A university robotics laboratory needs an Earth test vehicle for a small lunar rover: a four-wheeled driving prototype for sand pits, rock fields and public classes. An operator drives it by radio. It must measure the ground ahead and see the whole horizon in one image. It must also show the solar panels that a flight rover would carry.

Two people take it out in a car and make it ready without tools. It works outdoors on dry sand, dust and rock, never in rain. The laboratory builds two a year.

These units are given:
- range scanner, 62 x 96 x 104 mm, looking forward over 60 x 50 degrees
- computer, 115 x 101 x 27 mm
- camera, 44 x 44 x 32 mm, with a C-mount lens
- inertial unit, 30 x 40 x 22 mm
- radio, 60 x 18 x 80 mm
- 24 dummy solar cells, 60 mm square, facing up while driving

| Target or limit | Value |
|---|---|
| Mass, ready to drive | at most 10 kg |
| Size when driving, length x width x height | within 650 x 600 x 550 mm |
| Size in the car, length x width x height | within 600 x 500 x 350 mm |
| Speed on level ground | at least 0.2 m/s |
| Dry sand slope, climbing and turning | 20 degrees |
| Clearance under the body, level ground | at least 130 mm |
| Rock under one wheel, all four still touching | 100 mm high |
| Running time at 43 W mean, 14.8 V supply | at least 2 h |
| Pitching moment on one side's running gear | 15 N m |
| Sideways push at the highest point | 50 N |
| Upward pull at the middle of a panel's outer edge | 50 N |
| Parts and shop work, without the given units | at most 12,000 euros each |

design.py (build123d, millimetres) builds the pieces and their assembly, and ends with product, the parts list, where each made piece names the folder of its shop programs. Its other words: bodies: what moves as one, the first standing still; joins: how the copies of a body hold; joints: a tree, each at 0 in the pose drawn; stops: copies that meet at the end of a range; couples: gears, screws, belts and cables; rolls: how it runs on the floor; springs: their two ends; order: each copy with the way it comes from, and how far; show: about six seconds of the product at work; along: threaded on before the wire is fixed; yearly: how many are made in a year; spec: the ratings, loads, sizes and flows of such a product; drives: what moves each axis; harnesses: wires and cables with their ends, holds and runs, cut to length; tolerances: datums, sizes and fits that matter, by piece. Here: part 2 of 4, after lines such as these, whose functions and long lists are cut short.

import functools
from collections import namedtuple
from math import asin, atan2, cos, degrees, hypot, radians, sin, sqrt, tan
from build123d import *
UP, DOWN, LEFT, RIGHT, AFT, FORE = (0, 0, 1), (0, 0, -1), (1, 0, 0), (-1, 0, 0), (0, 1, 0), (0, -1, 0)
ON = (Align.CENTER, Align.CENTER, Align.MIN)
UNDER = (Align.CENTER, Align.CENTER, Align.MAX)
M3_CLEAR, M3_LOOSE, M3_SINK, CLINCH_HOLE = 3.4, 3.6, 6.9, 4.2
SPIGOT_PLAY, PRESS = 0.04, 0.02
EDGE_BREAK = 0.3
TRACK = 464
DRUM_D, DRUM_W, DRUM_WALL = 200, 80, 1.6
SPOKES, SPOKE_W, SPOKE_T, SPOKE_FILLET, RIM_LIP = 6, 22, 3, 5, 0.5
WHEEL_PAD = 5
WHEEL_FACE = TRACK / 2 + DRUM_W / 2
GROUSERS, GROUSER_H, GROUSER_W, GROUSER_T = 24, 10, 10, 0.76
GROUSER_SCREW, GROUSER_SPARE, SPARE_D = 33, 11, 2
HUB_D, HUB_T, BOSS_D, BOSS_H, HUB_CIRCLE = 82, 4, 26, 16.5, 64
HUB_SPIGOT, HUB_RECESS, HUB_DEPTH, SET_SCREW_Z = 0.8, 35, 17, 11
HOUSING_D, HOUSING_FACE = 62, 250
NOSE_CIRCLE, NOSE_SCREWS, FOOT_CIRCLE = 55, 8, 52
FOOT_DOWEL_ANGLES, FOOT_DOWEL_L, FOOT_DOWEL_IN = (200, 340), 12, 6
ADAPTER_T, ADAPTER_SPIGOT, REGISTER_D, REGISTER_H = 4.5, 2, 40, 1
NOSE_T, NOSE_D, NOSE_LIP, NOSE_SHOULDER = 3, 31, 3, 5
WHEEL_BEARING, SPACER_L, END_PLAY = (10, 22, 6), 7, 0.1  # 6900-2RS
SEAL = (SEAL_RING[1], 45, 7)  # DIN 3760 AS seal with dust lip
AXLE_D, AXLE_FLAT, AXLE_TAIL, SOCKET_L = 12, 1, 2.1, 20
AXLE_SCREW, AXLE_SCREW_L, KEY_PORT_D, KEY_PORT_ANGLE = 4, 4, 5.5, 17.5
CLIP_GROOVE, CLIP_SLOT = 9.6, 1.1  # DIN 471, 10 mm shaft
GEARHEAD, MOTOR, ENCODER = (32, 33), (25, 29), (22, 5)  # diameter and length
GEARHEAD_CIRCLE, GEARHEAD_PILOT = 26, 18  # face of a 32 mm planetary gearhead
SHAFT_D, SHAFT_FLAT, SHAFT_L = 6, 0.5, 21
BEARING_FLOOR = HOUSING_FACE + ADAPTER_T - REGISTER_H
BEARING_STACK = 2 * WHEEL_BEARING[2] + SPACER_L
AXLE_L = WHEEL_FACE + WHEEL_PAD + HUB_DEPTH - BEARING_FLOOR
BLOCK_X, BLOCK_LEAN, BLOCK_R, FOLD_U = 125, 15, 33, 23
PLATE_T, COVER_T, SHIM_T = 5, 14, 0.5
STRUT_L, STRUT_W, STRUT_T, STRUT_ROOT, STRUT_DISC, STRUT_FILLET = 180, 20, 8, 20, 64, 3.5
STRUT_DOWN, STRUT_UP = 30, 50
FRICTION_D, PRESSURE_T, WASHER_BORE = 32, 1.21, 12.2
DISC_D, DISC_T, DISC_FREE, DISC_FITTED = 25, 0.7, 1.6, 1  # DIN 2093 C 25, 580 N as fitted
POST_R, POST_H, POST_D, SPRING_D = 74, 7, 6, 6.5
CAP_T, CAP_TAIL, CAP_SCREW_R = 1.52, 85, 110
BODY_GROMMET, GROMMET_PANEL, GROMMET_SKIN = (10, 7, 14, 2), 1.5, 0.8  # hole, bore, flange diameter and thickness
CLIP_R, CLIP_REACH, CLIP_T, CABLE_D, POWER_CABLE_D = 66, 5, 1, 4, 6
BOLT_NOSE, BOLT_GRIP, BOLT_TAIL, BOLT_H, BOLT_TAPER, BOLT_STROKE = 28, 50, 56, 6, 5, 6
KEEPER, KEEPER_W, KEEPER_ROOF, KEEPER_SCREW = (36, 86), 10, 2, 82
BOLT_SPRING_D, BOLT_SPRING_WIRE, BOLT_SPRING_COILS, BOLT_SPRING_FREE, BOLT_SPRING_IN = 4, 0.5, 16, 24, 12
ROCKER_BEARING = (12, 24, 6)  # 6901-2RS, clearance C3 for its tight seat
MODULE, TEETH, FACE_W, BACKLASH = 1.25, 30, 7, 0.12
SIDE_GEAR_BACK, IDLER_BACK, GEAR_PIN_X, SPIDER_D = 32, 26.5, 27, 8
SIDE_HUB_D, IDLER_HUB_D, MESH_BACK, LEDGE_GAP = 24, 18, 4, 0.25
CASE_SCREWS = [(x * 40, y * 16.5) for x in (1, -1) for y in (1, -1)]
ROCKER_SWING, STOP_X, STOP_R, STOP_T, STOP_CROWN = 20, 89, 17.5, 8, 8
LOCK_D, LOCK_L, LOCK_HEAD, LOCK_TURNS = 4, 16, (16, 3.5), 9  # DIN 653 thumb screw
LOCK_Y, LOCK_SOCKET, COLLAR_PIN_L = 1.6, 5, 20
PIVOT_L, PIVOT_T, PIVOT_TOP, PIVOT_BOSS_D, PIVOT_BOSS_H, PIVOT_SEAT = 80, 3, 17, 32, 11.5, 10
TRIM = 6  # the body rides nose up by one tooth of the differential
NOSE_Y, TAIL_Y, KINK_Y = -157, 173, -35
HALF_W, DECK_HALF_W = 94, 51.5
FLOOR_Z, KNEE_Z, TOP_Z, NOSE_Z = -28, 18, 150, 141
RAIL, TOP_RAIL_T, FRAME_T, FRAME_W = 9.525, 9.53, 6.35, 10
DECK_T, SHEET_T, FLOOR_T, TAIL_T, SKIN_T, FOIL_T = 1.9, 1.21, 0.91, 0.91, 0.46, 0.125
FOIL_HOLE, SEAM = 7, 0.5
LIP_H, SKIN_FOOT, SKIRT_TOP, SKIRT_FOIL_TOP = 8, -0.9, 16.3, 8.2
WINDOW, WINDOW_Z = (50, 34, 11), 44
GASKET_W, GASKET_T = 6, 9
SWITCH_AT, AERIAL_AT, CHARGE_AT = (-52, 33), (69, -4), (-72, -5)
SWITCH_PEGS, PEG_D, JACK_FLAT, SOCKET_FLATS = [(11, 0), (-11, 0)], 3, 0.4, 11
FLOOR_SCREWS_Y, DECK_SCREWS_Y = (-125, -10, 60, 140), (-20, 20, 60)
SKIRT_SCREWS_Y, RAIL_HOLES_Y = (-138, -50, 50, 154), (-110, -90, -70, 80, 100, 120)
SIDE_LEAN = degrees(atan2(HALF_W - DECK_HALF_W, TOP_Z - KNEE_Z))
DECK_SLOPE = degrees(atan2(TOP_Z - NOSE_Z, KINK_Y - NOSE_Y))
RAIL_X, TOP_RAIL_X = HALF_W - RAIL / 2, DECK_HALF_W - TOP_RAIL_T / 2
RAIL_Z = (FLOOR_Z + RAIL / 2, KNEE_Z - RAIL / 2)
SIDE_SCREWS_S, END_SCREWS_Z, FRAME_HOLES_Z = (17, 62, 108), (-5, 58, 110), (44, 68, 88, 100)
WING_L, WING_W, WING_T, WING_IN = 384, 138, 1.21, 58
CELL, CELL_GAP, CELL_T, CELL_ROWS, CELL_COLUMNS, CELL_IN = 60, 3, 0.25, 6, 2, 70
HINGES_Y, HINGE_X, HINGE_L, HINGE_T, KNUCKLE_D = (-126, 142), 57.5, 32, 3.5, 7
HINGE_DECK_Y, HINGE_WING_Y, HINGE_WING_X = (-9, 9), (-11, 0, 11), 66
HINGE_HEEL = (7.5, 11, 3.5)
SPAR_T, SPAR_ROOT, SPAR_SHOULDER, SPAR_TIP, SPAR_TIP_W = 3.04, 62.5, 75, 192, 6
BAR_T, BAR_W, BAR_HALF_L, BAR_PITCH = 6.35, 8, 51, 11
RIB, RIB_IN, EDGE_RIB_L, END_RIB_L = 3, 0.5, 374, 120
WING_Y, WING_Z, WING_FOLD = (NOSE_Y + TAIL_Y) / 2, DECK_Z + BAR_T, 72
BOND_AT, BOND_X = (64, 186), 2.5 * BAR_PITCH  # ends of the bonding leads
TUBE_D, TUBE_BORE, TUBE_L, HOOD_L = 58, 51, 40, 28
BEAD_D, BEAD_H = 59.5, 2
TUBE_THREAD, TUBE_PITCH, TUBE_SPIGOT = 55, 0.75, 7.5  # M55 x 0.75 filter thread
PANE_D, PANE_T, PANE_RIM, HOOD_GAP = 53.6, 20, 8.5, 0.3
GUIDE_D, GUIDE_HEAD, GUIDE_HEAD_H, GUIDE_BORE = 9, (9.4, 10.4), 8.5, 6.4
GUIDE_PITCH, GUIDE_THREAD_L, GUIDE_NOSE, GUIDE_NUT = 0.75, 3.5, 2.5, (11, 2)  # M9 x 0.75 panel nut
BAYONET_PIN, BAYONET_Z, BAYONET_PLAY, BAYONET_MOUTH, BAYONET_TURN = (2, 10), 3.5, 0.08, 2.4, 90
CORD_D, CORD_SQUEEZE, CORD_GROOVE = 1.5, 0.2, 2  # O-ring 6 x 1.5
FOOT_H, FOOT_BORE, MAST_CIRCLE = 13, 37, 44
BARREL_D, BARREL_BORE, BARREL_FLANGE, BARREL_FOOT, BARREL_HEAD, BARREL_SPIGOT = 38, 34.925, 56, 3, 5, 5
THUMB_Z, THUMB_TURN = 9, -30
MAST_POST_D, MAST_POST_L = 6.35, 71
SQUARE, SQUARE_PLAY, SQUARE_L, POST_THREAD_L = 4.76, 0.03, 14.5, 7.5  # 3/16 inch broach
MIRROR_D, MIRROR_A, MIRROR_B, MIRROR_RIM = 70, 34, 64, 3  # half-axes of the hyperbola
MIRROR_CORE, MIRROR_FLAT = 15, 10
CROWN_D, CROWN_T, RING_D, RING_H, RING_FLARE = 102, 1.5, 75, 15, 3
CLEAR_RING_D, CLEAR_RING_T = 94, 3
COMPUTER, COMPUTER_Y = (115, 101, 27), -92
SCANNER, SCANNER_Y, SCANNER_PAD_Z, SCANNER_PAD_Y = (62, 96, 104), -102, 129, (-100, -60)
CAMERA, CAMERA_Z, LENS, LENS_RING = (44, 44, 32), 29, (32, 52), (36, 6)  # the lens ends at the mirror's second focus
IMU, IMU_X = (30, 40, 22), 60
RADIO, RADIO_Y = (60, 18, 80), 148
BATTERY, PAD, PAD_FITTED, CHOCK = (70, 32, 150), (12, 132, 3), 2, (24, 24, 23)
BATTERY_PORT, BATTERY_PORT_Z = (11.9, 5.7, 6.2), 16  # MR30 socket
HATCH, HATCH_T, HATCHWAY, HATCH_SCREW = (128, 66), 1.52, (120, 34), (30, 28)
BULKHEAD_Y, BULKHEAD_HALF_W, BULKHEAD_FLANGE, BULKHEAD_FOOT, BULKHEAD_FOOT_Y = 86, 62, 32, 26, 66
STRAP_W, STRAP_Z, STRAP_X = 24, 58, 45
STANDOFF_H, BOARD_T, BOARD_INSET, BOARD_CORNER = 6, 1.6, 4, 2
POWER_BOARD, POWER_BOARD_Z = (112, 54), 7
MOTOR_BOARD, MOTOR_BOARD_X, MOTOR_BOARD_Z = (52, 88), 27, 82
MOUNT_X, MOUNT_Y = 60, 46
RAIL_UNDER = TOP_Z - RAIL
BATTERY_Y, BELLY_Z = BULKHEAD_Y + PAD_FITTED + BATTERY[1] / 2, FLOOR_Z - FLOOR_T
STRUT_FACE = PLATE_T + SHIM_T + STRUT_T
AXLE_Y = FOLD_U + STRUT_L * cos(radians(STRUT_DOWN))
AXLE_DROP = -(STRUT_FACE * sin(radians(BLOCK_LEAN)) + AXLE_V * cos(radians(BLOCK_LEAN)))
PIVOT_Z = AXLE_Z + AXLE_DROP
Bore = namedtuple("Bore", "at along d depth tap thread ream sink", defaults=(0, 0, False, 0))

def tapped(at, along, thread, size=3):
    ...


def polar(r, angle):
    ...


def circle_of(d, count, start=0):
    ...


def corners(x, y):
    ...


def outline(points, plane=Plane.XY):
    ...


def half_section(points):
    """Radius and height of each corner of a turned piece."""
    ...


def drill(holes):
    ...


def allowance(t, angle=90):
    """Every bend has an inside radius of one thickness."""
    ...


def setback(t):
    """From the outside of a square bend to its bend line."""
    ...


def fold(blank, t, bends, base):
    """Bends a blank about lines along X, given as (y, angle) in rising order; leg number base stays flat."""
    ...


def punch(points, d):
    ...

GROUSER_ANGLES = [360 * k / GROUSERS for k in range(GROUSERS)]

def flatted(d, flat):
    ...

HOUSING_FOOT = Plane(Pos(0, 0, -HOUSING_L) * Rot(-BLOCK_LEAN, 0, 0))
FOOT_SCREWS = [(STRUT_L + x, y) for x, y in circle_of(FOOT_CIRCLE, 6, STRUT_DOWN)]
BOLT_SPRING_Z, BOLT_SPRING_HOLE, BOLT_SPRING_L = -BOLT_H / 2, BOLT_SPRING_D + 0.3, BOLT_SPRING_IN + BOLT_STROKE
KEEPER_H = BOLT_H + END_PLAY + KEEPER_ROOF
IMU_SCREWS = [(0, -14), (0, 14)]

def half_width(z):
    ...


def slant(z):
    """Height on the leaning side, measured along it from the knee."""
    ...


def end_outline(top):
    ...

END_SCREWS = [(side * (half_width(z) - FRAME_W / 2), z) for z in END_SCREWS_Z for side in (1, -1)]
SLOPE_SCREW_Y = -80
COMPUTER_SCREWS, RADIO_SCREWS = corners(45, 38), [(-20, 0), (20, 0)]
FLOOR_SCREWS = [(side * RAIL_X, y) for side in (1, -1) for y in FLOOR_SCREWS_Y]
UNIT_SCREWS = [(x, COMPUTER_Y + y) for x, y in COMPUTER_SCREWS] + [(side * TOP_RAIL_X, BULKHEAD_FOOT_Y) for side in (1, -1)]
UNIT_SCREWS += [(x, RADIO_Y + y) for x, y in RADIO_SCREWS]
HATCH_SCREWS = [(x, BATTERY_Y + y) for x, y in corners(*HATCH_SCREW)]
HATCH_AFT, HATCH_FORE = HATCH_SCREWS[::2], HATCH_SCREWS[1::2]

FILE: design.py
def make_floor():
    with BuildPart() as floor:
        with BuildSketch():
            with Locations((0, (NOSE_Y + TAIL_Y) / 2)):
                RectangleRounded(2 * HALF_W, TAIL_Y - NOSE_Y, 1)
            with Locations((0, BATTERY_Y)):
                RectangleRounded(*HATCHWAY, 4, mode=Mode.SUBTRACT)
            punch(FLOOR_SCREWS + CASE_SCREWS + UNIT_SCREWS + HATCH_FORE, M3_LOOSE)
            punch(HATCH_AFT, CLINCH_HOLE)
            punch([(STOP_X, LOCK_Y)], LOCK_D + 0.8)
        extrude(amount=FLOOR_T)
    return floor.part


def make_battery_hatch():
    """The pack stands on it. With its four screws out, the pack slides down out of its strap and is unplugged."""
    with BuildPart() as hatch:
        with BuildSketch():
            with Locations((0, BATTERY_Y)):
                RectangleRounded(*HATCH, 5)
            punch(HATCH_SCREWS, M3_LOOSE)
        extrude(amount=HATCH_T)
    return hatch.part


# ---------------------------------------------------------------- skins, and the gold film on them

DECK_BENDS = [(KINK_Y, -DECK_SLOPE)]
DECK_SCREWS = [(side * TOP_RAIL_X, y) for y in DECK_SCREWS_Y for side in (1, -1)]
MAST_SCREWS = circle_of(MAST_CIRCLE, 4)


def on_slope(y):
    """Where a place on the falling foredeck lies in the flat."""
    return KINK_Y - (KINK_Y - y) / cos(radians(DECK_SLOPE))


def deck_blank(hole=M3_LOOSE, play=0.5):
    """The top rails' hinge pads come up through two close windows."""
    with BuildSketch() as blank:
        half = [(half_width(NOSE_Z), on_slope(NOSE_Y)), (DECK_HALF_W, KINK_Y - 2), (DECK_HALF_W, TAIL_Y)]
        add(outline(half + [(-x, y) for x, y in half[::-1]]))
        with Locations(*[(side * TOP_RAIL_X, on_slope(HINGES_Y[0])) for side in (1, -1)]):
            Rectangle(TOP_RAIL_T + play, HINGE_L + 1, mode=Mode.SUBTRACT)
        punch(DECK_SCREWS + [(side * TOP_RAIL_X, on_slope(SLOPE_SCREW_Y)) for side in (1, -1)], hole)
        punch([(x, HINGES_Y[1] + y) for x, y in corners(TOP_RAIL_X, HINGE_DECK_Y[1])] + MAST_SCREWS, M3_CLEAR)
        punch([(0, 0)], FOOT_BORE + 0.2)
    return blank.sketch


def make_deck():
    with BuildPart() as deck:
        fold(deck_blank(), DECK_T, DECK_BENDS, 1)
    return deck.part


def deck_foil(way):
    with BuildPart() as foil:
        with BuildSketch():
            add(deck_blank(FOIL_HOLE, 0.1))
            with Locations((0, KINK_Y - way * (TAIL_Y - 0.2))):
                Rectangle(2 * HALF_W, 2 * TAIL_Y, mode=Mode.SUBTRACT)
            punch([(0, 0)], BEAD_D + 1)
            with Locations((0, HINGES_Y[1] - HINGE_L / 2 - SEAM)):
                Rectangle(2 * HALF_W, TAIL_Y, align=(Align.CENTER, Align.MIN), mode=Mode.SUBTRACT)
        extrude(amount=FOIL_T)
    return foil.part


def make_deck_foil():
    return deck_foil(1)


def make_foredeck_foil():
    return deck_foil(-1)


SIDE_SCREWS = [(y, s) for y in (NOSE_Y + FRAME_T / 2, TAIL_Y - FRAME_T / 2) for s in SIDE_SCREWS_S]
SKIN_FORE, SKIN_AFT = NOSE_Y - SKIN_T, TAIL_Y + TAIL_T
LIP_Z = KNEE_Z - SKIN_T / tan(radians(SIDE_LEAN))
LIP_GAIN = allowance(SKIN_T, SIDE_LEAN) / 2 - SKIN_T * tan(radians(SIDE_LEAN / 2))
LIP_BEND = slant(LIP_Z) - LIP_GAIN
LIP_SCREW = LIP_BEND - LIP_GAIN - (LIP_Z - RAIL_Z[1])
LEFT_LIP, RIGHT_LIP = [(LIP_BEND, -SIDE_LEAN)], [(LIP_BEND, SIDE_LEAN)]


def side_outline(foot):
    return outline([(SKIN_FORE, foot), (SKIN_AFT, foot), (SKIN_AFT, slant(TOP_Z)), (KINK_Y, slant(TOP_Z)), (SKIN_FORE, slant(NOSE_Z))])


def side_blank():
    with BuildSketch() as blank:
        add(side_outline(LIP_BEND - LIP_H))
        with Locations((0, SKIN_FOOT)):
            Rectangle(PIVOT_L + SEAM, 2 * LIP_H, align=(Align.CENTER, Align.MAX), mode=Mode.SUBTRACT)
        punch(SIDE_SCREWS, M3_LOOSE)
        punch([(y, LIP_SCREW) for y in SKIRT_SCREWS_Y], M3_CLEAR)
    return blank.sketch


def side_skin(bends):
    """Its lower lip laps over the skirts and is screwed to the upper rail with them, so sand runs off outside."""
    with BuildPart() as skin:
        fold(side_blank(), SKIN_T, bends, 1)
    return skin.part


def make_left_side_skin():
    return side_skin(LEFT_LIP)


def make_right_side_skin():
    return side_skin(RIGHT_LIP)


def make_side_foil():
    with BuildPart() as foil:
        with BuildSketch():
            add(side_outline(SKIN_FOOT))
            punch(SIDE_SCREWS, FOIL_HOLE + 2)
        extrude(amount=FOIL_T)
    return foil.part


def skirt(start, end, top, t, hole):
    with BuildPart() as panel:
        with BuildSketch():
            with Locations(((start + end) / 2, (BELLY_Z + top) / 2)):
                RectangleRounded(end - start, top - BELLY_Z, 1)
            punch([(y, z) for y in SKIRT_SCREWS_Y if start < y < end for z in RAIL_Z if z < top], hole)
        extrude(amount=t)
    return panel.part


# Each skirt is pushed up against the pivot plate before its screws are tightened.
FRONT_SKIRT, REAR_SKIRT = (SKIN_FORE, -PIVOT_L / 2), (PIVOT_L / 2, SKIN_AFT)


def make_front_skirt():
    return skirt(*FRONT_SKIRT, SKIRT_TOP, SKIN_T, M3_LOOSE)


def make_front_skirt_foil():
    return skirt(*FRONT_SKIRT, SKIRT_FOIL_TOP, FOIL_T, FOIL_HOLE)


def make_rear_skirt():
    return skirt(*REAR_SKIRT, SKIRT_TOP, SKIN_T, M3_LOOSE)


def make_rear_skirt_foil():
    return skirt(*REAR_SKIRT, SKIRT_FOIL_TOP, FOIL_T, FOIL_HOLE)


def nose_panel(t, hole):
    with BuildPart() as panel:
        with BuildSketch():
            add(end_outline(NOSE_Z))
            punch(END_SCREWS, hole)
            with Locations((0, WINDOW_Z)):
                RectangleRounded(*WINDOW, mode=Mode.SUBTRACT)
        extrude(amount=t)
    return panel.part


def make_nose_skin():
    return nose_panel(SKIN_T, M3_LOOSE)


def make_nose_foil():
    return nose_panel(FOIL_T, FOIL_HOLE)


def make_window_gasket():
    """Soft foam that closes the gap between the nose's window and the scanner."""
    with BuildPart() as gasket:
        with BuildSketch():
            RectangleRounded(WINDOW[0] + 2 * GASKET_W, WINDOW[1] + 2 * GASKET_W, WINDOW[2] + GASKET_W)
            RectangleRounded(*WINDOW, mode=Mode.SUBTRACT)
        extrude(amount=GASKET_T)
    return gasket.part


def two_flats(d, across):
    with BuildSketch() as shape:
        Circle(d / 2)
        Rectangle(across, d, mode=Mode.INTERSECT)
    return shape.sketch


def make_tail_skin():
    """Its holes key the switch, the jack and the socket against turning."""
    with BuildPart() as panel:
        with BuildSketch():
            add(end_outline(TOP_Z))
            punch(END_SCREWS, M3_LOOSE)
            with Locations(SWITCH_AT):  # M12 bush and two pegs
                punch([(0, 0)], 12.2)
                punch(SWITCH_PEGS, PEG_D + 0.2)
            with Locations(AERIAL_AT):  # D-hole of an SMA bulkhead jack
                add(flatted(6.5, JACK_FLAT), rotation=90, mode=Mode.SUBTRACT)
            with Locations(CHARGE_AT):  # GX12 bush with two flats
                add(two_flats(12.2, SOCKET_FLATS + 0.2), mode=Mode.SUBTRACT)
        extrude(amount=TAIL_T)
    return panel.part


def make_tail_foil():
    with BuildPart() as foil:
        with BuildSketch():
            add(end_outline(TOP_Z))
            punch(END_SCREWS, FOIL_HOLE)
            punch([SWITCH_AT, CHARGE_AT], 18)
            punch([AERIAL_AT], 11)
        extrude(amount=FOIL_T)
    return foil.part


# ---------------------------------------------------------------- brackets and boards

SCANNER_SCREWS = corners(22, 30)


def make_scanner_plate():
    with BuildPart() as plate:
        with BuildSketch():
            with Locations((0, SCANNER_Y + 5)):
                RectangleRounded(2 * DECK_HALF_W, 86, 3)
            punch([(x, SCANNER_Y + y) for x, y in SCANNER_SCREWS] + [(side * TOP_RAIL_X, y) for side in (1, -1) for y in SCANNER_PAD_Y], M3_LOOSE)
        extrude(amount=SHEET_T)
    return plate.part


def board_holes(size):
    return corners(size[0] / 2 - BOARD_INSET, size[1] / 2 - BOARD_INSET)


BULKHEAD_BENDS = [(FLOOR_Z + setback(SHEET_T), 90), (RAIL_UNDER - setback(SHEET_T), -90)]
STANDOFFS = [(x, POWER_BOARD_Z + z) for x, z in board_holes(POWER_BOARD)]
STANDOFFS += [(side * MOTOR_BOARD_X + x, MOTOR_BOARD_Z + z) for side in (1, -1) for x, z in board_holes(MOTOR_BOARD)]
BULKHEAD_NUTS = [(side * TOP_RAIL_X, BULKHEAD_FOOT_Y) for side in (1, -1)] + HATCH_FORE


def bulkhead_blank():
    low, high = FLOOR_Z + 2 * setback(SHEET_T), RAIL_UNDER - 2 * setback(SHEET_T) + SHEET_T
    with BuildSketch() as blank:
        half = [(BULKHEAD_HALF_W, low - BULKHEAD_FOOT), (BULKHEAD_HALF_W, MOTOR_BOARD_Z), (DECK_HALF_W + 1, RAIL_UNDER - 8),
                (DECK_HALF_W + 1, high + BULKHEAD_FLANGE)]
        add(outline(half + [(-x, y) for x, y in half[::-1]]))
        fillet(blank.vertices(), 3)
        punch(STANDOFFS + [(side * STRAP_X, STRAP_Z) for side in (1, -1)] + [(x, low + y - BULKHEAD_Y) for x, y in BULKHEAD_NUTS], CLINCH_HOLE)
        punch([(side * TOP_RAIL_X, high + BULKHEAD_FLANGE / 2) for side in (1, -1)], 3.8)
    return blank.sketch


def make_bulkhead():
    with BuildPart() as bulkhead:
        fold(bulkhead_blank(), SHEET_T, BULKHEAD_BENDS, 1)
    return bulkhead.part


STRAP_CROWN = BATTERY[0] / 2 + 0.2 + SHEET_T - setback(SHEET_T)
STRAP_FOOT = STRAP_CROWN + BATTERY[1] + PAD_FITTED + SHEET_T - 2 * setback(SHEET_T)
STRAP_BENDS = [(-STRAP_FOOT, -90), (-STRAP_CROWN, 90), (STRAP_CROWN, 90), (STRAP_FOOT, -90)]


def battery_strap_blank():
    hole = STRAP_FOOT - setback(SHEET_T) + STRAP_X - BATTERY[0] / 2 - 0.2
    with BuildSketch() as blank:
        RectangleRounded(STRAP_W, 2 * hole + 12, 3)
        punch([(0, hole), (0, -hole)], 4)
    return blank.sketch


def make_battery_strap():
    with BuildPart() as strap:
        fold(battery_strap_blank(), SHEET_T, STRAP_BENDS, 2)
    return strap.part


def foam(size):
    with BuildPart() as pad:
        with BuildSketch():
            RectangleRounded(*size[:2], 3)
        extrude(amount=size[2])
    return pad.part


def make_battery_pad():
    return foam(PAD)


def make_battery_chock():
    """It holds the pack down on the hatch."""
    return foam(CHOCK)


def circuit_board(size):
    with BuildPart() as board:
        with BuildSketch():
            RectangleRounded(*size, BOARD_CORNER)
            punch(board_holes(size), M3_CLEAR)
        extrude(amount=BOARD_T)
    return board.part


def make_power_board():
    return circuit_board(POWER_BOARD)


def make_motor_board():
    return circuit_board(MOTOR_BOARD)


# ---------------------------------------------------------------- wings

WING_SCREWS = [(HINGE_WING_X, y + step) for y in HINGES_Y for step in HINGE_WING_Y]
BOND_SCREWS = [(BOND_AT[0], WING_Y + end * BOND_AT[1]) for end in (-1, 1)]


def make_wing():
    with BuildPart() as wing:
        with BuildSketch():
            with Locations((WING_IN + WING_W / 2, WING_Y)):
                RectangleRounded(WING_W, WING_L, 1.5)
            with Locations(*[(WING_IN, y) for y in HINGES_Y]):
                RectangleRounded(8, HINGE_L + 3, 1, mode=Mode.SUBTRACT)
            punch(WING_SCREWS + BOND_SCREWS, M3_CLEAR)
        extrude(amount=WING_T)
    return wing.part


SPAR_HOLES = [tapped((HINGE_WING_X, y, SPAR_T), DOWN, SPAR_T + 1.5) for y in HINGE_WING_Y]


def make_wing_spar():
    """Bonded under the wing and screwed to a hinge, it carries a pull at the tip to the hinge's heel."""
    half = [(SPAR_ROOT, HINGE_L / 2), (SPAR_SHOULDER, HINGE_L / 2), (SPAR_TIP, SPAR_TIP_W / 2)]
    with BuildPart() as spar:
        with BuildSketch() as shape:
            add(outline([(x, -y) for x, y in half] + half[::-1]))
            fillet(shape.vertices(), 1.5)
        extrude(amount=SPAR_T)
        drill(SPAR_HOLES)
    return spar.part


def rib(length):
    with BuildPart() as bar:
        Box(RIB, length, RIB)
    return bar.part


def make_wing_edge_rib():
    return rib(EDGE_RIB_L)


def make_wing_end_rib():
    return rib(END_RIB_L)


def make_dummy_cell():
    with BuildPart() as cell:
        with BuildSketch():
            RectangleRounded(CELL, CELL, 1)
        extrude(amount=CELL_T)
    return cell.part


BAR_HOLES = [Bore((*p, BAR_T), DOWN, M3_LOOSE, BAR_T + 1) for p in corners(TOP_RAIL_X, HINGE_DECK_Y[1])]
BAR_HOLES += [Bore((side * k * BAR_PITCH, 0, BAR_T), DOWN, 3, BAR_T + 1) for side in (1, -1) for k in (0.5, 1.5)]
BAR_HOLES += [tapped((side * BOND_X, 0, BAR_T), DOWN, BAR_T + 1.5) for side in (1, -1)]


def make_hinge_bar():
    with BuildPart() as bar:
        with BuildSketch() as shape:
            Rectangle(2 * TOP_RAIL_X, BAR_W)
            with Locations((BAR_HALF_L - 5, 0), (5 - BAR_HALF_L, 0)):
                Rectangle(10, HINGE_L)
            fillet(shape.vertices(), 2)
        extrude(amount=BAR_T)
        drill(BAR_HOLES)
    return bar.part


# ---------------------------------------------------------------- mast

MAST_FOOT_D, FOOT_LEAD = TUBE_BORE - 0.08, 0.6
MAST_FOOT_HOLES = [Bore((*p, 0), UP, 3.2, FOOT_H + 1) for p in MAST_SCREWS]
PANE_Z = TUBE_L + TUBE_SPIGOT
PANE_STEP, PANE_SPIGOT = PANE_T - PANE_RIM, TUBE_BORE - 0.15
HOOD_LIP = TUBE_SPIGOT + PANE_RIM - HOOD_GAP
GUIDE_L = GUIDE_HEAD_H + PANE_T + GUIDE_NOSE
CORD_Z, CORD_SEAT = GUIDE_HEAD_H - CORD_GROOVE, MAST_POST_D + 2 * CORD_D * (1 - CORD_SQUEEZE)
MAST_STROKE = MAST_POST_L - GUIDE_L
THUMB_HOLE = tapped((*polar(TUBE_D / 2, THUMB_TURN), THUMB_Z), (*polar(-1, THUMB_TURN), 0), 5.5)
TUBE_RELIEF, HOOD_RELIEF = (TUBE_THREAD - 1.2, 1.6), (TUBE_THREAD + 0.4, 2)


def make_mast_foot():
    with BuildPart() as foot:
        Cylinder(MAST_FOOT_D / 2, FOOT_H, align=ON)
        chamfer(foot.edges().sort_by(Axis.Z)[-1], FOOT_LEAD)
        Hole(FOOT_BORE / 2)
        drill(MAST_FOOT_HOLES)
    return foot.part


CAMERA_SCREWS, CAMERA_FACE = corners(17, 17), CAMERA_Z + CAMERA[2]
BARREL_L, BARREL_PILOT, LENS_SEAT = TOP_Z - CAMERA_FACE, (FOOT_BORE - SPIGOT_PLAY) / 2, (LENS_RING[0] + 0.1) / 2
BARREL_TOP = BARREL_L + BARREL_SPIGOT
BARREL_NECK = [(BARREL_PILOT - 0.3, BARREL_TOP), (BARREL_PILOT, BARREL_TOP - 0.6), (BARREL_PILOT, BARREL_L), (BARREL_FLANGE / 2, BARREL_L)]
BARREL_MOUTH = [(LENS_SEAT + 0.4, 0), (LENS_SEAT, 0.4), (LENS_SEAT, LENS_RING[1] + 0.5)]
BARREL_WAIST = [(BARREL_D + 2, BARREL_FOOT, BARREL_L - BARREL_HEAD), (BARREL_D, BARREL_FOOT + 7, BARREL_L - BARREL_HEAD)]
BARREL_HOLES = [Bore((*p, 0), UP, M3_CLEAR, BARREL_FOOT + 1) for p in CAMERA_SCREWS]
BARREL_HOLES += [Bore((*p, BARREL_L), DOWN, 5.5, BARREL_HEAD + 1) for p in CAMERA_SCREWS]
BARREL_HOLES += [tapped((*p, BARREL_L), DOWN, BARREL_HEAD + 1.5) for p in MAST_SCREWS]
BARREL_HOLES += [Bore((side * BARREL_D / 2, 0, LENS[1] / 2), (-side, 0, 0), 13, 6) for side in (1, -1)]


def make_camera_barrel():
    """It hangs the camera under the mast: its foot centres the lens, its spigot the mast foot. The focus ring is reached through two ports."""
    with BuildPart() as barrel:
        revolve(half_section([(BARREL_BORE / 2, BARREL_TOP), *BARREL_NECK, (BARREL_FLANGE / 2, 0), *BARREL_MOUTH,
                              (BARREL_BORE / 2, BARREL_MOUTH[-1][1])]), Axis.Z)
        for d, low, high in BARREL_WAIST:
            revolve(half_section([(d / 2, low), (BARREL_FLANGE, low), (BARREL_FLANGE, high), (d / 2, high)]), Axis.Z, mode=Mode.SUBTRACT)
        drill(BARREL_HOLES)
    return barrel.part


TUBE_OUTSIDE = [(TUBE_THREAD / 2 - 0.5, PANE_Z), (TUBE_THREAD / 2, PANE_Z - 0.5), (TUBE_THREAD / 2, TUBE_L),
                (BEAD_D / 2 - 0.5, TUBE_L), (BEAD_D / 2, TUBE_L - 0.5)]
HOOD_MOUTH = [(TUBE_D / 2 - 2 + EDGE_BREAK, HOOD_L), (TUBE_D / 2 - 2, HOOD_L - EDGE_BREAK), (TUBE_D / 2 - 2, HOOD_LIP + 3.5),
              (TUBE_BORE / 2, HOOD_LIP + 1.5)]


def make_lens_tube():
    neck, width = TUBE_RELIEF[0] / 2, TUBE_RELIEF[1]
    relief = [(TUBE_THREAD / 2, TUBE_L + width), (neck, TUBE_L + width), (neck, TUBE_L)]
    waist = [(BEAD_D / 2, TUBE_L - BEAD_H), (TUBE_D / 2, TUBE_L - BEAD_H), (TUBE_D / 2, BEAD_H), (BEAD_D / 2, BEAD_H), (BEAD_D / 2, 0)]
    with BuildPart() as tube:
        revolve(half_section([(TUBE_BORE / 2, 0), (TUBE_BORE / 2, PANE_Z), *TUBE_OUTSIDE[:2], *relief, *TUBE_OUTSIDE[3:], *waist]), Axis.Z)
        rims = tube.edges().filter_by(GeomType.CIRCLE).filter_by_position(Axis.Z, BEAD_H / 2, TUBE_L - BEAD_H / 2)
        chamfer(rims.group_by(SortBy.RADIUS)[-1], EDGE_BREAK)
        drill([THUMB_HOLE])
    return tube.part


def make_lens_hood():
    """Its lip clamps the clear disc on the tube's end."""
    r, major, seat = TUBE_D / 2, TUBE_THREAD / 2, (PANE_D + 0.4) / 2
    relief, above = HOOD_RELIEF[0] / 2, TUBE_SPIGOT + HOOD_RELIEF[1]
    with BuildPart() as hood:
        revolve(half_section([(major, 0), (r - 0.5, 0), (r, 0.5), (r, HOOD_L - EDGE_BREAK), (r - EDGE_BREAK, HOOD_L),
                              *HOOD_MOUTH, (TUBE_BORE / 2, HOOD_LIP), (seat, HOOD_LIP),
                              (seat, above), (relief, above), (relief, TUBE_SPIGOT), (major, TUBE_SPIGOT)]), Axis.Z)
    return hood.part


GUIDE_HOLE = Bore((0, 0, PANE_T), DOWN, GUIDE_D + 0.1, PANE_T + 1)


def make_clear_disc():
    """Its rim is turned to thickness, whatever the sheet measures, and the step centres it in the tube."""
    with BuildPart() as disc:
        Cylinder(PANE_SPIGOT / 2, PANE_T, align=ON)
        with Locations((0, 0, PANE_STEP)):
            Cylinder(PANE_D / 2, PANE_RIM, align=ON)
        drill([GUIDE_HOLE])
    return disc.part


GUIDE_OUTSIDE = [(GUIDE_D / 2 - 0.4, GUIDE_L), (GUIDE_D / 2, GUIDE_L - 0.4), (GUIDE_D / 2, GUIDE_HEAD_H), (GUIDE_HEAD[1] / 2, GUIDE_HEAD_H)]
GUIDE_CONE = [(GUIDE_HEAD[0] / 2, 0), (GUIDE_HEAD[1] / 2, CORD_Z)]
LEDGE_Z, BAYONET_SLOT = BAYONET_Z - BAYONET_PIN[0] / 2, BAYONET_PIN[0] + BAYONET_PLAY


def make_guide_bush():
    """Bonded through the clear disc, between its head and a nut. Both ends of the post's pin rise into the bayonet slots in its head,
    and a quarter turn sets them on the ledges. The O-ring keeps the post from turning back."""
    with BuildPart() as bush:
        revolve(half_section([(GUIDE_BORE / 2, 0), (GUIDE_BORE / 2, GUIDE_L), *GUIDE_OUTSIDE, *GUIDE_CONE[::-1]]), Axis.Z)
        with Locations((0, 0, CORD_Z)):
            Cylinder(CORD_SEAT / 2, CORD_GROOVE, mode=Mode.SUBTRACT)
        with PolarLocations(0, 2), Locations((-BAYONET_MOUTH / 2, -BAYONET_PIN[0] / 2)):
            Box(BAYONET_MOUTH, GUIDE_D, LEDGE_Z, align=Align.MIN, mode=Mode.SUBTRACT)
            with Locations((0, 0, LEDGE_Z)):
                Box(GUIDE_D, GUIDE_D, BAYONET_SLOT, align=Align.MIN, mode=Mode.SUBTRACT)
    return bush.part


POST_HOLE = Bore((MAST_POST_D / 2, 0, BAYONET_Z), RIGHT, BAYONET_PIN[0] - PRESS / 2, MAST_POST_D + 1, ream=True)
POST_TIP = MAST_POST_L + SQUARE_L
POST_THREAD = tapped((0, 0, POST_TIP), DOWN, POST_THREAD_L)


def make_mirror_post():
    """Its square carries the hand's torque from the mirror; the screw in its end only holds the mirror down."""
    r = MAST_POST_D / 2
    with BuildPart() as post:
        revolve(half_section([(0, POST_TIP), (r - 0.4, POST_TIP), (r, POST_TIP - 1), (r, 1), (r - 0.4, 0), (0, 0)]), Axis.Z)
        with BuildSketch(Plane.XY.offset(MAST_POST_L)):
            Circle(MAST_POST_D)
            Rectangle(SQUARE - SQUARE_PLAY, SQUARE - SQUARE_PLAY, mode=Mode.SUBTRACT)
        extrude(amount=SQUARE_L, mode=Mode.SUBTRACT)
        drill([POST_HOLE, POST_THREAD])
    return post.part


def sag(r):
    """Height of the hyperbolic face above the flat on which the post seats."""
    return MIRROR_B * (sqrt(1 + (r / MIRROR_A) ** 2) - sqrt(1 + (MIRROR_FLAT / 2 / MIRROR_A) ** 2))


MIRROR_H = sag(MIRROR_D / 2) + MIRROR_RIM
MIRROR_HOLLOW = [(MIRROR_D / 2 - 3, MIRROR_H), (MIRROR_D / 2 - 3, MIRROR_H - MIRROR_RIM), (21.5, MIRROR_CORE)]


def make_mirror():
    face = [(r, sag(r)) for r in range(MIRROR_FLAT // 2, MIRROR_D // 2 + 1, 2)]
    with BuildPart() as mirror_body:
        with BuildSketch(Plane.XZ):
            with BuildLine():
                Spline(*face)
                Polyline(face[-1], (MIRROR_D / 2, MIRROR_H), *MIRROR_HOLLOW, (0, MIRROR_CORE), (0, 0), face[0])
            make_face()
        revolve(axis=Axis.Z)
        Box(SQUARE, SQUARE, MIRROR_CORE, align=ON, mode=Mode.SUBTRACT)
    return mirror_body.part


CROWN_INSIDE = [(MIRROR_D / 2 + 0.45, 0), (MIRROR_D / 2 + 0.05, 0.4), (MIRROR_D / 2 + 0.05, MIRROR_RIM), (MIRROR_D / 2 - 1, MIRROR_RIM),
                (MIRROR_D / 2 - 1, RING_H)]
CROWN_OUTSIDE = [(RING_D / 2 - EDGE_BREAK, 0), (RING_D / 2, EDGE_BREAK), (RING_D / 2, RING_H - RING_FLARE), (RING_D / 2 + RING_FLARE, RING_H),
                 (CROWN_D / 2 - EDGE_BREAK, RING_H), (CROWN_D / 2, RING_H + EDGE_BREAK)]


def make_mirror_cap():
    """It is the bayonet's knob, and is bonded on the mirror's rim."""
    top = RING_H + CROWN_T
    with BuildPart() as cap:
        revolve(half_section([*CROWN_INSIDE, (M3_CLEAR / 2, RING_H), (M3_CLEAR / 2, top), (CROWN_D / 2 - EDGE_BREAK, top),
                              (CROWN_D / 2, top - EDGE_BREAK), *CROWN_OUTSIDE[::-1]]), Axis.Z)
    return cap.part


def make_clear_ring():
    with BuildPart() as collar:
        Cylinder(CLEAR_RING_D / 2, CLEAR_RING_T, align=ON)
        Hole(RING_D / 2 + 0.1)
    return collar.part


STAY_L = round(MIRROR_H - MIRROR_RIM + RING_H - MIRROR_CORE, 2)


def make_mirror_spacer():
    with BuildPart() as spacer:
        Cylinder(MAST_POST_D / 2, STAY_L, align=ON)
        Hole(M3_LOOSE / 2)
    return spacer.part


def make_cap_foil():
    with BuildPart() as foil:
        Cylinder(CROWN_D / 2 - 0.5, FOIL_T, align=ON)
        Hole(FOIL_HOLE / 2)
    return foil.part

# ---------------------------------------------------------------- bought parts

def socket_screw(head, length, key, top, size=3):
    with BuildPart() as screw:
        revolve(half_section([(0, -length), (size / 2, -length), *head, (0, top)]), Axis.Z)
        with BuildSketch(Plane.XY.offset(top)):
            RegularPolygon(key / 2, 6, major_radius=False)
        extrude(amount=-0.55 * key, mode=Mode.SUBTRACT)
    return screw.part


@functools.cache
def button_screw(length):
    return socket_screw([(1.5, 0), (2.85, 0), (2.6, 0.7), (1.3, 1.65)], length, 2, 1.65)


@functools.cache
def cap_screw(length):
    return socket_screw([(1.5, 0), (2.75, 0), (2.75, 3)], length, 2.5, 3)


@functools.cache
def sunk_screw(length):
    return socket_screw([(1.5, -1.86), (3.36, 0)], length, 2, 0)


SET_SCREW_L = 8


def make_hub_set_screw():
    return socket_screw([(2.5, 0)], SET_SCREW_L, 2.5, 0, 5)


def make_axle_set_screw():
    return socket_screw([(AXLE_SCREW / 2, 0)], AXLE_SCREW_L, 2, 0, AXLE_SCREW)


def make_disc_spring():
    """Drawn at its free height, into the seat that presses it down."""
    with BuildPart() as spring:
        with BuildSketch(Plane.XZ) as section:
            Polygon((DISC_D / 2, 0), (DISC_D / 2, DISC_T), (WASHER_BORE / 2, DISC_FREE), (WASHER_BORE / 2, DISC_FREE - DISC_T), align=None)
            fillet(section.vertices(), 0.12 * DISC_T)
        revolve(axis=Axis.Z)
    return spring.part


def ring(bore, d, height):
    with BuildPart() as part:
        Cylinder(d / 2, height, align=ON)
        Hole(bore / 2)
    return part.part


def dowel(d, length):
    with BuildPart() as pin:
        Cylinder(d / 2, length, align=ON)
        chamfer(pin.edges().filter_by(GeomType.CIRCLE), d / 12)
    return pin.part


def inner_ring(size):
    return ring(size[0], size[0] + 3.8, size[2])


def outer_ring(size):
    inside, r, w = size[0] / 2 + 1.92, size[1] / 2, size[2]
    with BuildPart() as part:
        revolve(half_section([(inside, 0.3), (r - 1.6, 0.3), (r - 1.6, 0), (r - 0.3, 0), (r, 0.3), (r, w - 0.3), (r - 0.3, w), (r - 1.6, w),
                              (r - 1.6, w - 0.3), (inside, w - 0.3)]), Axis.Z)
    return part.part


def hex_nut(thread, flats, height):
    with BuildPart() as nut:
        with BuildSketch():
            RegularPolygon(flats / 2, 6, major_radius=False)
            Circle(thread / 2, mode=Mode.SUBTRACT)
        extrude(amount=height)
    return nut.part


def make_clinch_nut():
    with BuildPart() as nut:
        Cylinder(3.15, 1.5, align=ON)
        Cylinder(2.1, 0.9, align=UNDER)
        Hole(1.5)
    return nut.part


def make_circlip():
    with BuildPart() as clip:
        with BuildSketch():
            Circle(CLIP_GROOVE / 2 + 1.8)
            with Locations((2.6, -6), (-2.6, -6)):
                Circle(1.6)
                Circle(0.7, mode=Mode.SUBTRACT)
            Circle(CLIP_GROOVE / 2, mode=Mode.SUBTRACT)
            Rectangle(2.4, 10, align=(Align.CENTER, Align.MAX), mode=Mode.SUBTRACT)
        extrude(amount=1)
    return clip.part


SPRING_PIN_L = 24


def spring_pin(length):
    with BuildPart() as pin:
        Cylinder(2, length)
        chamfer(pin.edges().filter_by(GeomType.CIRCLE), 0.4)
        Hole(1.2)
        with Locations((0, -2)):
            Box(0.5, 4, length, mode=Mode.SUBTRACT)
    return pin.part


def make_friction_ring():
    with BuildPart() as cord:
        Torus(3 + CORD_D / 2, CORD_D / 2)
    return cord.part


def make_lip_seal():
    r, room, w = SEAL[0] / 2, (SEAL[1] - SEAL[0]) / 2, SEAL[2]
    shell = [(0.93, 0), (1, 0.1), (1, 0.9), (0.93, 1), (0.76, 1), (0.72, 0.28)]
    lip = [(0.3, 0.28), (0.36, 0.88), (0.23, 0.95), (0, 0.72), (0.2, 0.2), (0, 0.1), (0, 0.04), (0.22, 0)]
    with BuildPart() as seal:
        revolve(half_section([(r + a * room, b * w) for a, b in shell] + [(r + a * w, b * w) for a, b in lip]), Axis.Z)
    return seal.part


def grommet(hole, bore, flange_d, flange_t):
    """A blind grommet; its skin is pierced and closes round the lead."""
    with BuildPart() as part:
        with Locations((0, 0, flange_t / 2), (0, 0, -GROMMET_PANEL - flange_t / 2)):
            Cylinder(flange_d / 2, flange_t)
        fillet(part.edges(), 0.4 * flange_t)
        Cylinder(hole / 2, GROMMET_PANEL, align=UNDER)
        with Locations((0, 0, flange_t - GROMMET_SKIN)):
            Cylinder(bore / 2, flange_d, align=UNDER, mode=Mode.SUBTRACT)
        Hole(CABLE_D / 2)
    return part.part


def clip_eye(d):
    return -CLIP_REACH - d / 2, d / 2 + CLIP_T


def cable_clip(d):
    y, z = clip_eye(d)
    with BuildPart() as clip:
        with BuildSketch(Plane.YZ):
            with Locations((y, z)):
                Circle(z)
            with Locations((y, 0)):
                Rectangle(3.5 - y, 2 * CLIP_T, align=Align.MIN)
            punch([(y, z)], d)
        extrude(amount=3.5, both=True)
        Hole(1.6)
    return clip.part


MOUNT_H = 3.4


def make_tie_mount():
    with BuildPart() as mount:
        Box(13, 13, 1, align=ON)
        Box(6, 5, MOUNT_H, align=ON)
        with Locations((0, 0, 1)):
            Box(3, 5, 1.4, align=ON, mode=Mode.SUBTRACT)
    return mount.part


GEARMOTOR_L = GEARHEAD[1] + MOTOR[1] + ENCODER[1]


def threaded_holes(points, along, depth):
    return [Bore(p, along, 3, depth) for p in points]


UNIT_THREADS = {
    "Gearmotor": threaded_holes([(*p, 0) for p in circle_of(GEARHEAD_CIRCLE, 4)], DOWN, 6),
    "Computer": threaded_holes([(*p, 0) for p in COMPUTER_SCREWS], UP, 6),
    "Laser scanner": threaded_holes([(*p, 0) for p in SCANNER_SCREWS], DOWN, 6),
    "Camera": threaded_holes([(*p, CAMERA[2]) for p in CAMERA_SCREWS], DOWN, 6),
    "Inertial unit": threaded_holes([(*p, 0) for p in IMU_SCREWS], UP, 6),
    "Radio": threaded_holes([(*p, 0) for p in RADIO_SCREWS], UP, 6),
}


def make_gearmotor():
    with BuildPart() as unit:
        z = 0
        for d, length in (GEARHEAD, MOTOR, ENCODER):
            with Locations((0, 0, z)):
                Cylinder(d / 2, length, align=UNDER)
            z -= length
        Cylinder((GEARHEAD_PILOT - SPIGOT_PLAY) / 2, 1, align=ON)
        Cylinder(SHAFT_D / 2 + 0.02, 24, mode=Mode.SUBTRACT)
        drill(UNIT_THREADS["Gearmotor"])
    return unit.part


def make_gearmotor_shaft():
    with BuildPart() as shaft:
        with Locations((0, 0, 1)):
            Cylinder(SHAFT_D / 2, 12.9, align=UNDER)
        extrude(flatted(SHAFT_D, SHAFT_FLAT), SHAFT_L)
    return shaft.part


def mitre_gear(back, bore, hub):
    """Apex at the origin, hub toward +z, a tooth gap on +x."""
    cone, side = MODULE * TEETH / sqrt(2), sqrt(0.5)
    toe = 1 - FACE_W / cone
    spot = lambda f, h: (f * (cone + h) * side, f * (cone - h) * side)
    involute = lambda r: sqrt(max((r / cone / cos(radians(20))) ** 2 - 1, 0))
    spread = lambda r: (radians(45) * MODULE + BACKLASH / 2) / cone + involute(r) - atan2(involute(r), 1) - involute(cone) + radians(20)
    flank = [(r * cos(spread(r)) - cone, r * sin(spread(r))) for r in (cone + h * MODULE for h in (-1.25, -0.1, 1.1))]
    with BuildSketch() as gap:
        with BuildLine():
            ThreePointArc(*flank)
            ThreePointArc(*[(a, -b) for a, b in flank])
            for a, b in flank[::2]:
                Line((a, b), (a, -b))
        make_face()
    scaled = lambda f: gap.wire().transform_geometry(Matrix([[f, 0, 0, 0], [0, f, 0, 0], [0, 0, f, 0]]))
    ends = [Plane((f * cone * side, 0, f * cone * side), (1, 0, -1), (1, 0, 1)) * scaled(f) for f in (toe - 0.02, 1.02)]
    cutter = Solid.make_loft(ends, ruled=True)
    with BuildPart() as gear:
        heel, dish = spot(1, -2.4 * MODULE), spot(toe, -2 * MODULE)
        revolve(half_section([(bore / 2, dish[1]), dish, spot(toe, MODULE), spot(1, MODULE), heel, (hub / 2, heel[1]), (hub / 2, back),
                              (bore / 2, back)]), Axis.Z)
        with PolarLocations(0, TEETH):
            add(cutter, mode=Mode.SUBTRACT)
    return gear.part


def make_side_gear():
    with BuildPart() as gear:
        add(mitre_gear(SIDE_GEAR_BACK, ROCKER_BEARING[0] + 0.02, SIDE_HUB_D))
        drill([Bore((0, 13, GEAR_PIN_X), FORE, 4, 26)])
    return gear.part


def make_idler_gear():
    return mitre_gear(IDLER_BACK, SPIDER_D + 0.05, IDLER_HUB_D)


def casing(size, corner, align=ON):
    with BuildPart(mode=Mode.PRIVATE) as box:
        Box(*size, align=align)
        fillet(box.edges().filter_by(Axis.Z), corner)
    return box.part


SOCKETS = {  # unit, middle of the mouth, way out, way along the row, pins
    "imu port": ("Computer", (45, 36, COMPUTER[2]), UP, AFT, 4), "scanner port": ("Computer", (45, 8, COMPUTER[2]), UP, AFT, 6),
    "camera port": ("Computer", (-45, 8, COMPUTER[2]), UP, AFT, 5), "radio port": ("Computer", (45, -20, COMPUTER[2]), UP, AFT, 8),
    "supply port": ("Computer", (-45, 38, COMPUTER[2]), UP, AFT, 7),
    "scanner": ("Laser scanner", (22, SCANNER[1] / 2, -75), AFT, UP, 6), "camera": ("Camera", (-CAMERA[0] / 2, -8, 12), RIGHT, AFT, 5),
    "imu": ("Inertial unit", (2, -IMU[1] / 2, 12), FORE, LEFT, 4), "radio": ("Radio", (15, 0, RADIO[2]), UP, LEFT, 8),
}


def ports(unit):
    """JST PH headers, let into the unit's case, and its fixing threads."""
    for name, at, out, row, pins in SOCKETS.values():
        if name == unit:
            with Locations(Plane(at, row, out)):
                Box(2 * pins + 2.2, 4.9, 4.7, align=UNDER, mode=Mode.SUBTRACT)
    drill(UNIT_THREADS[unit])


def make_computer():
    with BuildPart() as unit:
        add(casing(COMPUTER, 6))
        with Locations((0, 0, COMPUTER[2])), GridLocations(7, 0, 10, 1):
            Box(3.5, COMPUTER[1], 6, mode=Mode.SUBTRACT)
        ports("Computer")
    return unit.part


SCANNER_TOP = SCANNER_PAD_Z - SHEET_T


def make_laser_scanner():
    with BuildPart() as unit:
        add(casing(SCANNER, 3, UNDER))
        with BuildSketch(Plane.XZ.offset(SCANNER[1] / 2)):
            with Locations((0, WINDOW_Z - SCANNER_TOP)):
                RectangleRounded(*WINDOW)
        extrude(amount=-4, mode=Mode.SUBTRACT)
        ports("Laser scanner")
    return unit.part


C_MOUNT = (25.4, 4)  # 1"-32 lens thread


def make_camera():
    with BuildPart() as unit:
        add(casing(CAMERA, 4))
        with Locations((0, 0, CAMERA[2])):
            Cylinder(C_MOUNT[0] / 2, 6, align=UNDER, mode=Mode.SUBTRACT)
        ports("Camera")
    return unit.part


def make_camera_lens():
    r, h, base, step = LENS[0] / 2, LENS[1], LENS_RING[0] / 2, LENS_RING[1]
    with BuildPart() as lens:
        revolve(half_section([(0, -C_MOUNT[1]), (C_MOUNT[0] / 2, -C_MOUNT[1]), (C_MOUNT[0] / 2, 0), (base, 0), (base, step), (r - 1, step), (r - 1, 16),
                              (r, 16), (r, h), (r - 3, h), (r - 4, h - 4), (0, h - 3)]), Axis.Z)
    return lens.part


def make_inertial_unit():
    with BuildPart() as unit:
        add(casing(IMU, 3))
        ports("Inertial unit")
    return unit.part


def make_radio():
    with BuildPart() as unit:
        add(casing(RADIO, 3))
        ports("Radio")
    return unit.part


def make_battery():
    with BuildPart() as pack:
        Box(*BATTERY, align=ON)
        fillet(pack.edges(), 4)
        with Locations(Plane((-BATTERY[0] / 2, 0, BATTERY_PORT_Z), UP, RIGHT)):
            Box(*BATTERY_PORT, align=UNDER, mode=Mode.SUBTRACT)
    return pack.part


SWITCH_DEPTH, SOCKET_DEPTH, SOCKET_FRONT, SOCKET_NUT_H, JACK_DEPTH, JACK_L = 20, 10, 9.5, 2, 8, 11
KEY_ON, KEY_TURN = -15, -90


def make_main_switch():
    with BuildPart() as switch:
        Cylinder(13, SWITCH_DEPTH, align=UNDER)
        Cylinder(6, 9, align=ON)
        with Locations(*SWITCH_PEGS):
            Cylinder(PEG_D / 2, 0.9, align=ON)
        Cylinder(3.53, 18, mode=Mode.SUBTRACT)
        with Locations(Pos(0, 0, -9) * Rot(0, 0, KEY_ON + KEY_TURN)):  # the key's bayonet
            Cylinder(4.9, 2.2, align=ON, mode=Mode.SUBTRACT)
            Box(9.2, 2.6, 18, align=ON, mode=Mode.SUBTRACT)
    return switch.part


def make_switch_key():
    with BuildPart() as key:
        with Locations((0, -12, 9.3)):
            Box(18, 44, 18, align=ON)
        fillet(key.edges(), 3)
        with Locations((0, 0, -8.9)):
            Cylinder(3.5, 19, align=ON)
            Box(8.8, 2.2, 2, align=ON)
    return key.part


def make_charge_socket():
    with BuildPart() as socket:
        extrude(two_flats(12, SOCKET_FLATS), SOCKET_FRONT)
        with Locations((0, 0, 1)):
            Cylinder(4.8, SOCKET_FRONT, align=ON, mode=Mode.SUBTRACT)
            with Locations((0, 4.8)):
                Box(2.2, 1.2, SOCKET_FRONT, align=ON, mode=Mode.SUBTRACT)
        with PolarLocations(2.7, 3, 150):
            Cylinder(0.5, SOCKET_FRONT - 2, align=ON)
        Cylinder(7.5, 2, align=UNDER)
        Cylinder(6, SOCKET_DEPTH, align=UNDER)
    return socket.part


def make_socket_cap():
    with BuildPart() as cap:
        revolve(half_section([(0, 0), (5.9, 0), (5.9, -5.5), (7, -5.5), (7, 0.6), (6.4, 1.2), (0, 1.2)]), Axis.Z)
    return cap.part


def make_antenna_jack():
    with BuildPart() as jack:
        with BuildSketch():
            RegularPolygon(4.75, 6, major_radius=False)
        extrude(amount=-2)
        Cylinder(2, JACK_DEPTH, align=UNDER)
        extrude(Rot(0, 0, 90) * flatted(6.35, JACK_FLAT), JACK_L)
    return jack.part


def make_antenna():
    with BuildPart() as antenna:
        with Locations(Pos(0, 0, 29) * Rot(-90, 0, 0)):
            Cone(5.8, 4.5, 60, align=ON)
            Cone(4, 2.5, 105, align=ON)
            Cylinder(5.8, 8, align=UNDER)
        Cylinder(4.8, 29, align=ON)
        Cylinder(3.175, 5, align=ON, mode=Mode.SUBTRACT)
    return antenna.part


THUMB_L = 10


def thumb_screw(size, length, head_d, head_h):
    with BuildPart() as screw:
        Cylinder(head_d / 2, head_h, align=ON)
        with PolarLocations(head_d / 2, 2 * head_d):
            Box(0.6, 0.6, 2 * head_h, rotation=(0, 0, 45), mode=Mode.SUBTRACT)
        Cylinder(size / 2, length, align=UNDER)
    return screw.part


def hinge_leaf(side, knuckles, screws, heel=None):
    """The hinge's axis runs along y at the height of one knuckle radius. A heel lands on the other leaf when the hinge lies flat."""
    r, reach = KNUCKLE_D / 2, abs(screws[0][0]) + 3.5
    with BuildPart() as leaf:
        with Locations((side * (reach + r + 0.3) / 2, 0)):
            Box(reach - r - 0.3, HINGE_L, HINGE_T, align=ON)
        for y, length in knuckles:
            with Locations((side * (r + 1) / 2, y)):
                Box(r + 1, length, HINGE_T, align=ON)
            with Locations((0, y, r)):
                Cylinder(r, length, rotation=(90, 0, 0))
        if heel:
            with Locations((-side * heel[0] / 2, 0, HINGE_T)):
                Box(*heel, align=ON)
        with Locations((0, 0, r)):
            Cylinder(2 if side < 0 else 2.02, HINGE_L, rotation=(90, 0, 0), mode=Mode.ADD if side < 0 else Mode.SUBTRACT)
        with Locations(*screws):
            Hole(M3_CLEAR / 2)
    return leaf.part


def make_hinge_deck_leaf():
    return hinge_leaf(-1, [(side * 3 * HINGE_L / 8, HINGE_L / 4) for side in (1, -1)], [(TOP_RAIL_X - HINGE_X, y) for y in HINGE_DECK_Y])


def make_hinge_wing_leaf():
    return hinge_leaf(1, [(0, HINGE_L / 2 - 0.4)], [(HINGE_WING_X - HINGE_X, y) for y in HINGE_WING_Y], HINGE_HEEL)


# ---------------------------------------------------------------- where each copy stands

def lift(z):
    return Pos(0, 0, z)


def spot(place, point=(0, 0, 0)):
    return [round(v, 4) for v in (place * Pos(point)).position]


def way(place, direction=UP):
    return [round(v, 6) for v in (place * Pos(direction)).position - place.position]


FLIP = Rot(180, 0, 0)
BODY = lift(PIVOT_Z) * Rot(-TRIM, 0, 0)
OUTWARD = Plane((0, 0, 0), AFT, LEFT).location
SIDES = {"left": 1, "right": -1}
CORNERS = {"front left": ("left", -1, 60), "rear left": ("left", 1, 150), "front right": ("right", 1, 20.2),
           "rear right": ("right", -1, 195)}  # side, end of its block, how the wheel stands
COPIES = {}


def stand(piece, body, places, lot=""):
    """Notes copies of a piece on a body; lot tells apart those that go in at different steps."""
    COPIES.setdefault(piece, []).extend((place, body, lot) for place in (places if isinstance(places, list) else [places]))


def named(piece, lot=None):
    return [(f"{piece}-{k}", place) for k, (place, _, its_lot) in enumerate(COPIES[piece], 1) if lot in (None, its_lot)]


def one(piece, lot=None):
    return named(piece, lot)[0][0]


def where(piece, lot=None):
    return named(piece, lot)[0][1]


def pattern(frame, points, z=0, turn=Location()):
    return [frame * Pos(*p, z) * turn for p in points]


def rocker_frame(side):
    return lift(PIVOT_Z) * Rot(0, 0, 90 - 90 * SIDES[side]) * OUTWARD


def block_frame(side):
    return rocker_frame(side) * lift(BLOCK_X) * Rot(-BLOCK_LEAN, 0, 0)


for corner, (side, end, angle) in CORNERS.items():
    leg, wheel, block, rear = f"{corner} strut", f"{corner} wheel", block_frame(side), end == SIDES[side]
    pin = block * Pos(end * FOLD_U, 0)
    strut = pin * lift(PLATE_T + SHIM_T) * Rot(0, 0, 90 - end * (90 + STRUT_DOWN))
    axle = rocker_frame(side) * Pos(end * AXLE_Y, -AXLE_DROP)
    turning = axle * Rot(0, 0, angle)
    drive, hub = axle * lift(HOUSING_FACE), turning * lift(WHEEL_FACE + WHEEL_PAD) * Rot(0, 0, 90)
    clip = strut * Pos(CLIP_R, 0, -KEEPER_H) * FLIP * Rot(0, 0, 90 + 90 * end)
    brake = pin * lift(STRUT_FACE + SHIM_T + PRESSURE_T)
    port_turn = 360 / NOSE_SCREWS * round((angle + 90 - KEY_PORT_ANGLE) * NOSE_SCREWS / 360)
    bearings = [BEARING_FLOOR, BEARING_FLOOR + WHEEL_BEARING[2] + SPACER_L]
    treads = [turning * Rot(0, 0, a) * Pos(DRUM_D / 2, 0, TRACK / 2) * Rot(0, 90, 0) for a in GROUSER_ANGLES]
    for piece, body, places in [
        ("Fold pin", f"{side} rocker", pin * lift(END_PLAY)),
        ("Friction washer", f"{side} rocker", [pin * lift(PLATE_T), pin * lift(STRUT_FACE)]),
        ("Disc spring", f"{side} rocker", brake),
        ("Disc seat", f"{side} rocker", brake * lift(DISC_FITTED)),
        ("Strut", leg, strut),
        ("Latch bolt", f"{corner} lock", strut),
        ("Latch spring", leg, strut * Pos(BOLT_TAIL - BOLT_SPRING_IN, 0, BOLT_SPRING_Z) * Rot(0, 90, 0)),
        ("Latch keeper", leg, strut),
        ("Keeper screw", leg, strut * Pos(KEEPER_SCREW, 0, -KEEPER_H) * FLIP),
        ("Fold bush", leg, strut),
        ("Spring post", leg, strut * Pos(POST_R, 0, STRUT_T)),
        ("Inboard cap", leg, strut * lift(-CAP_T)),
        ("Housing screw", leg, pattern(strut, FOOT_SCREWS, -CAP_T, FLIP)),
        ("Cable clip", leg, clip),
        ("Root clip screw", leg, clip * lift(2 * CLIP_T)),
        ("Cap screw", leg, strut * Pos(CAP_SCREW_R, 0, -CAP_T) * FLIP),
        ("Tie mount", "body", BODY * Pos(SIDES[side] * MOUNT_X, MOUNT_Y * rear, FLOOR_Z) * Rot(0, 0, 90 + 60 * SIDES[side] * rear)),
        ("Motor housing", leg, drive),
        ("Foot dowel", leg, pattern(drive * HOUSING_FOOT.location, [polar(FOOT_CIRCLE / 2, a) for a in FOOT_DOWEL_ANGLES], FOOT_DOWEL_IN - FOOT_DOWEL_L)),
        ("Motor adapter", leg, drive),
        ("Gearmotor", leg, drive),
        ("Gearhead screw", leg, pattern(drive, circle_of(GEARHEAD_CIRCLE, 4), ADAPTER_T - REGISTER_H - 0.09)),
        ("Bearing nose", leg, drive * lift(ADAPTER_T) * Rot(0, 0, port_turn)),
        ("Seal ring", leg, drive * lift(ADAPTER_T + NOSE_SHOULDER)),
        ("Nose screw", leg, pattern(drive, circle_of(NOSE_CIRCLE, NOSE_SCREWS), ADAPTER_T + NOSE_T)),
        ("Wheel bearing outer", leg, [axle * lift(z) for z in bearings]),
        ("Bearing spacer", leg, turning * lift(bearings[1] - SPACER_L) * Rot(0, 0, 90)),
        ("Wheel bearing inner", wheel, [axle * lift(z) for z in bearings]),
        ("Gearmotor shaft", wheel, hub * lift(HOUSING_FACE - WHEEL_FACE - WHEEL_PAD)),
        ("Stub axle", wheel, hub * lift(HUB_DEPTH - AXLE_L)),
        ("Axle set screw", wheel, turning * Pos(0, SHAFT_D / 2 - SHAFT_FLAT + AXLE_SCREW_L, BEARING_FLOOR + BEARING_STACK / 2) * Rot(-90, 0, 0)),
        ("Circlip", wheel, turning * lift(BEARING_FLOOR - 1)),
        ("Hub", wheel, hub),
        ("Hub set screw", wheel, hub * Pos(AXLE_D / 2 - AXLE_FLAT + SET_SCREW_L, 0, SET_SCREW_Z) * Rot(0, 90, 0)),
        ("Wheel", wheel, turning * lift(WHEEL_FACE)),
        ("Lip seal", wheel, turning * lift(WHEEL_FACE - SPOKE_T)),
        ("Hub screw", wheel, pattern(turning, circle_of(HUB_CIRCLE, SPOKES), WHEEL_FACE - SPOKE_T, FLIP)),
        ("Grouser", wheel, treads),
        ("Grouser screw", wheel, [tread * Pos(x, 0, GROUSER_T) for tread in treads for x in (GROUSER_SCREW, -GROUSER_SCREW)]),
    ]:
        stand(piece, body, places, corner)
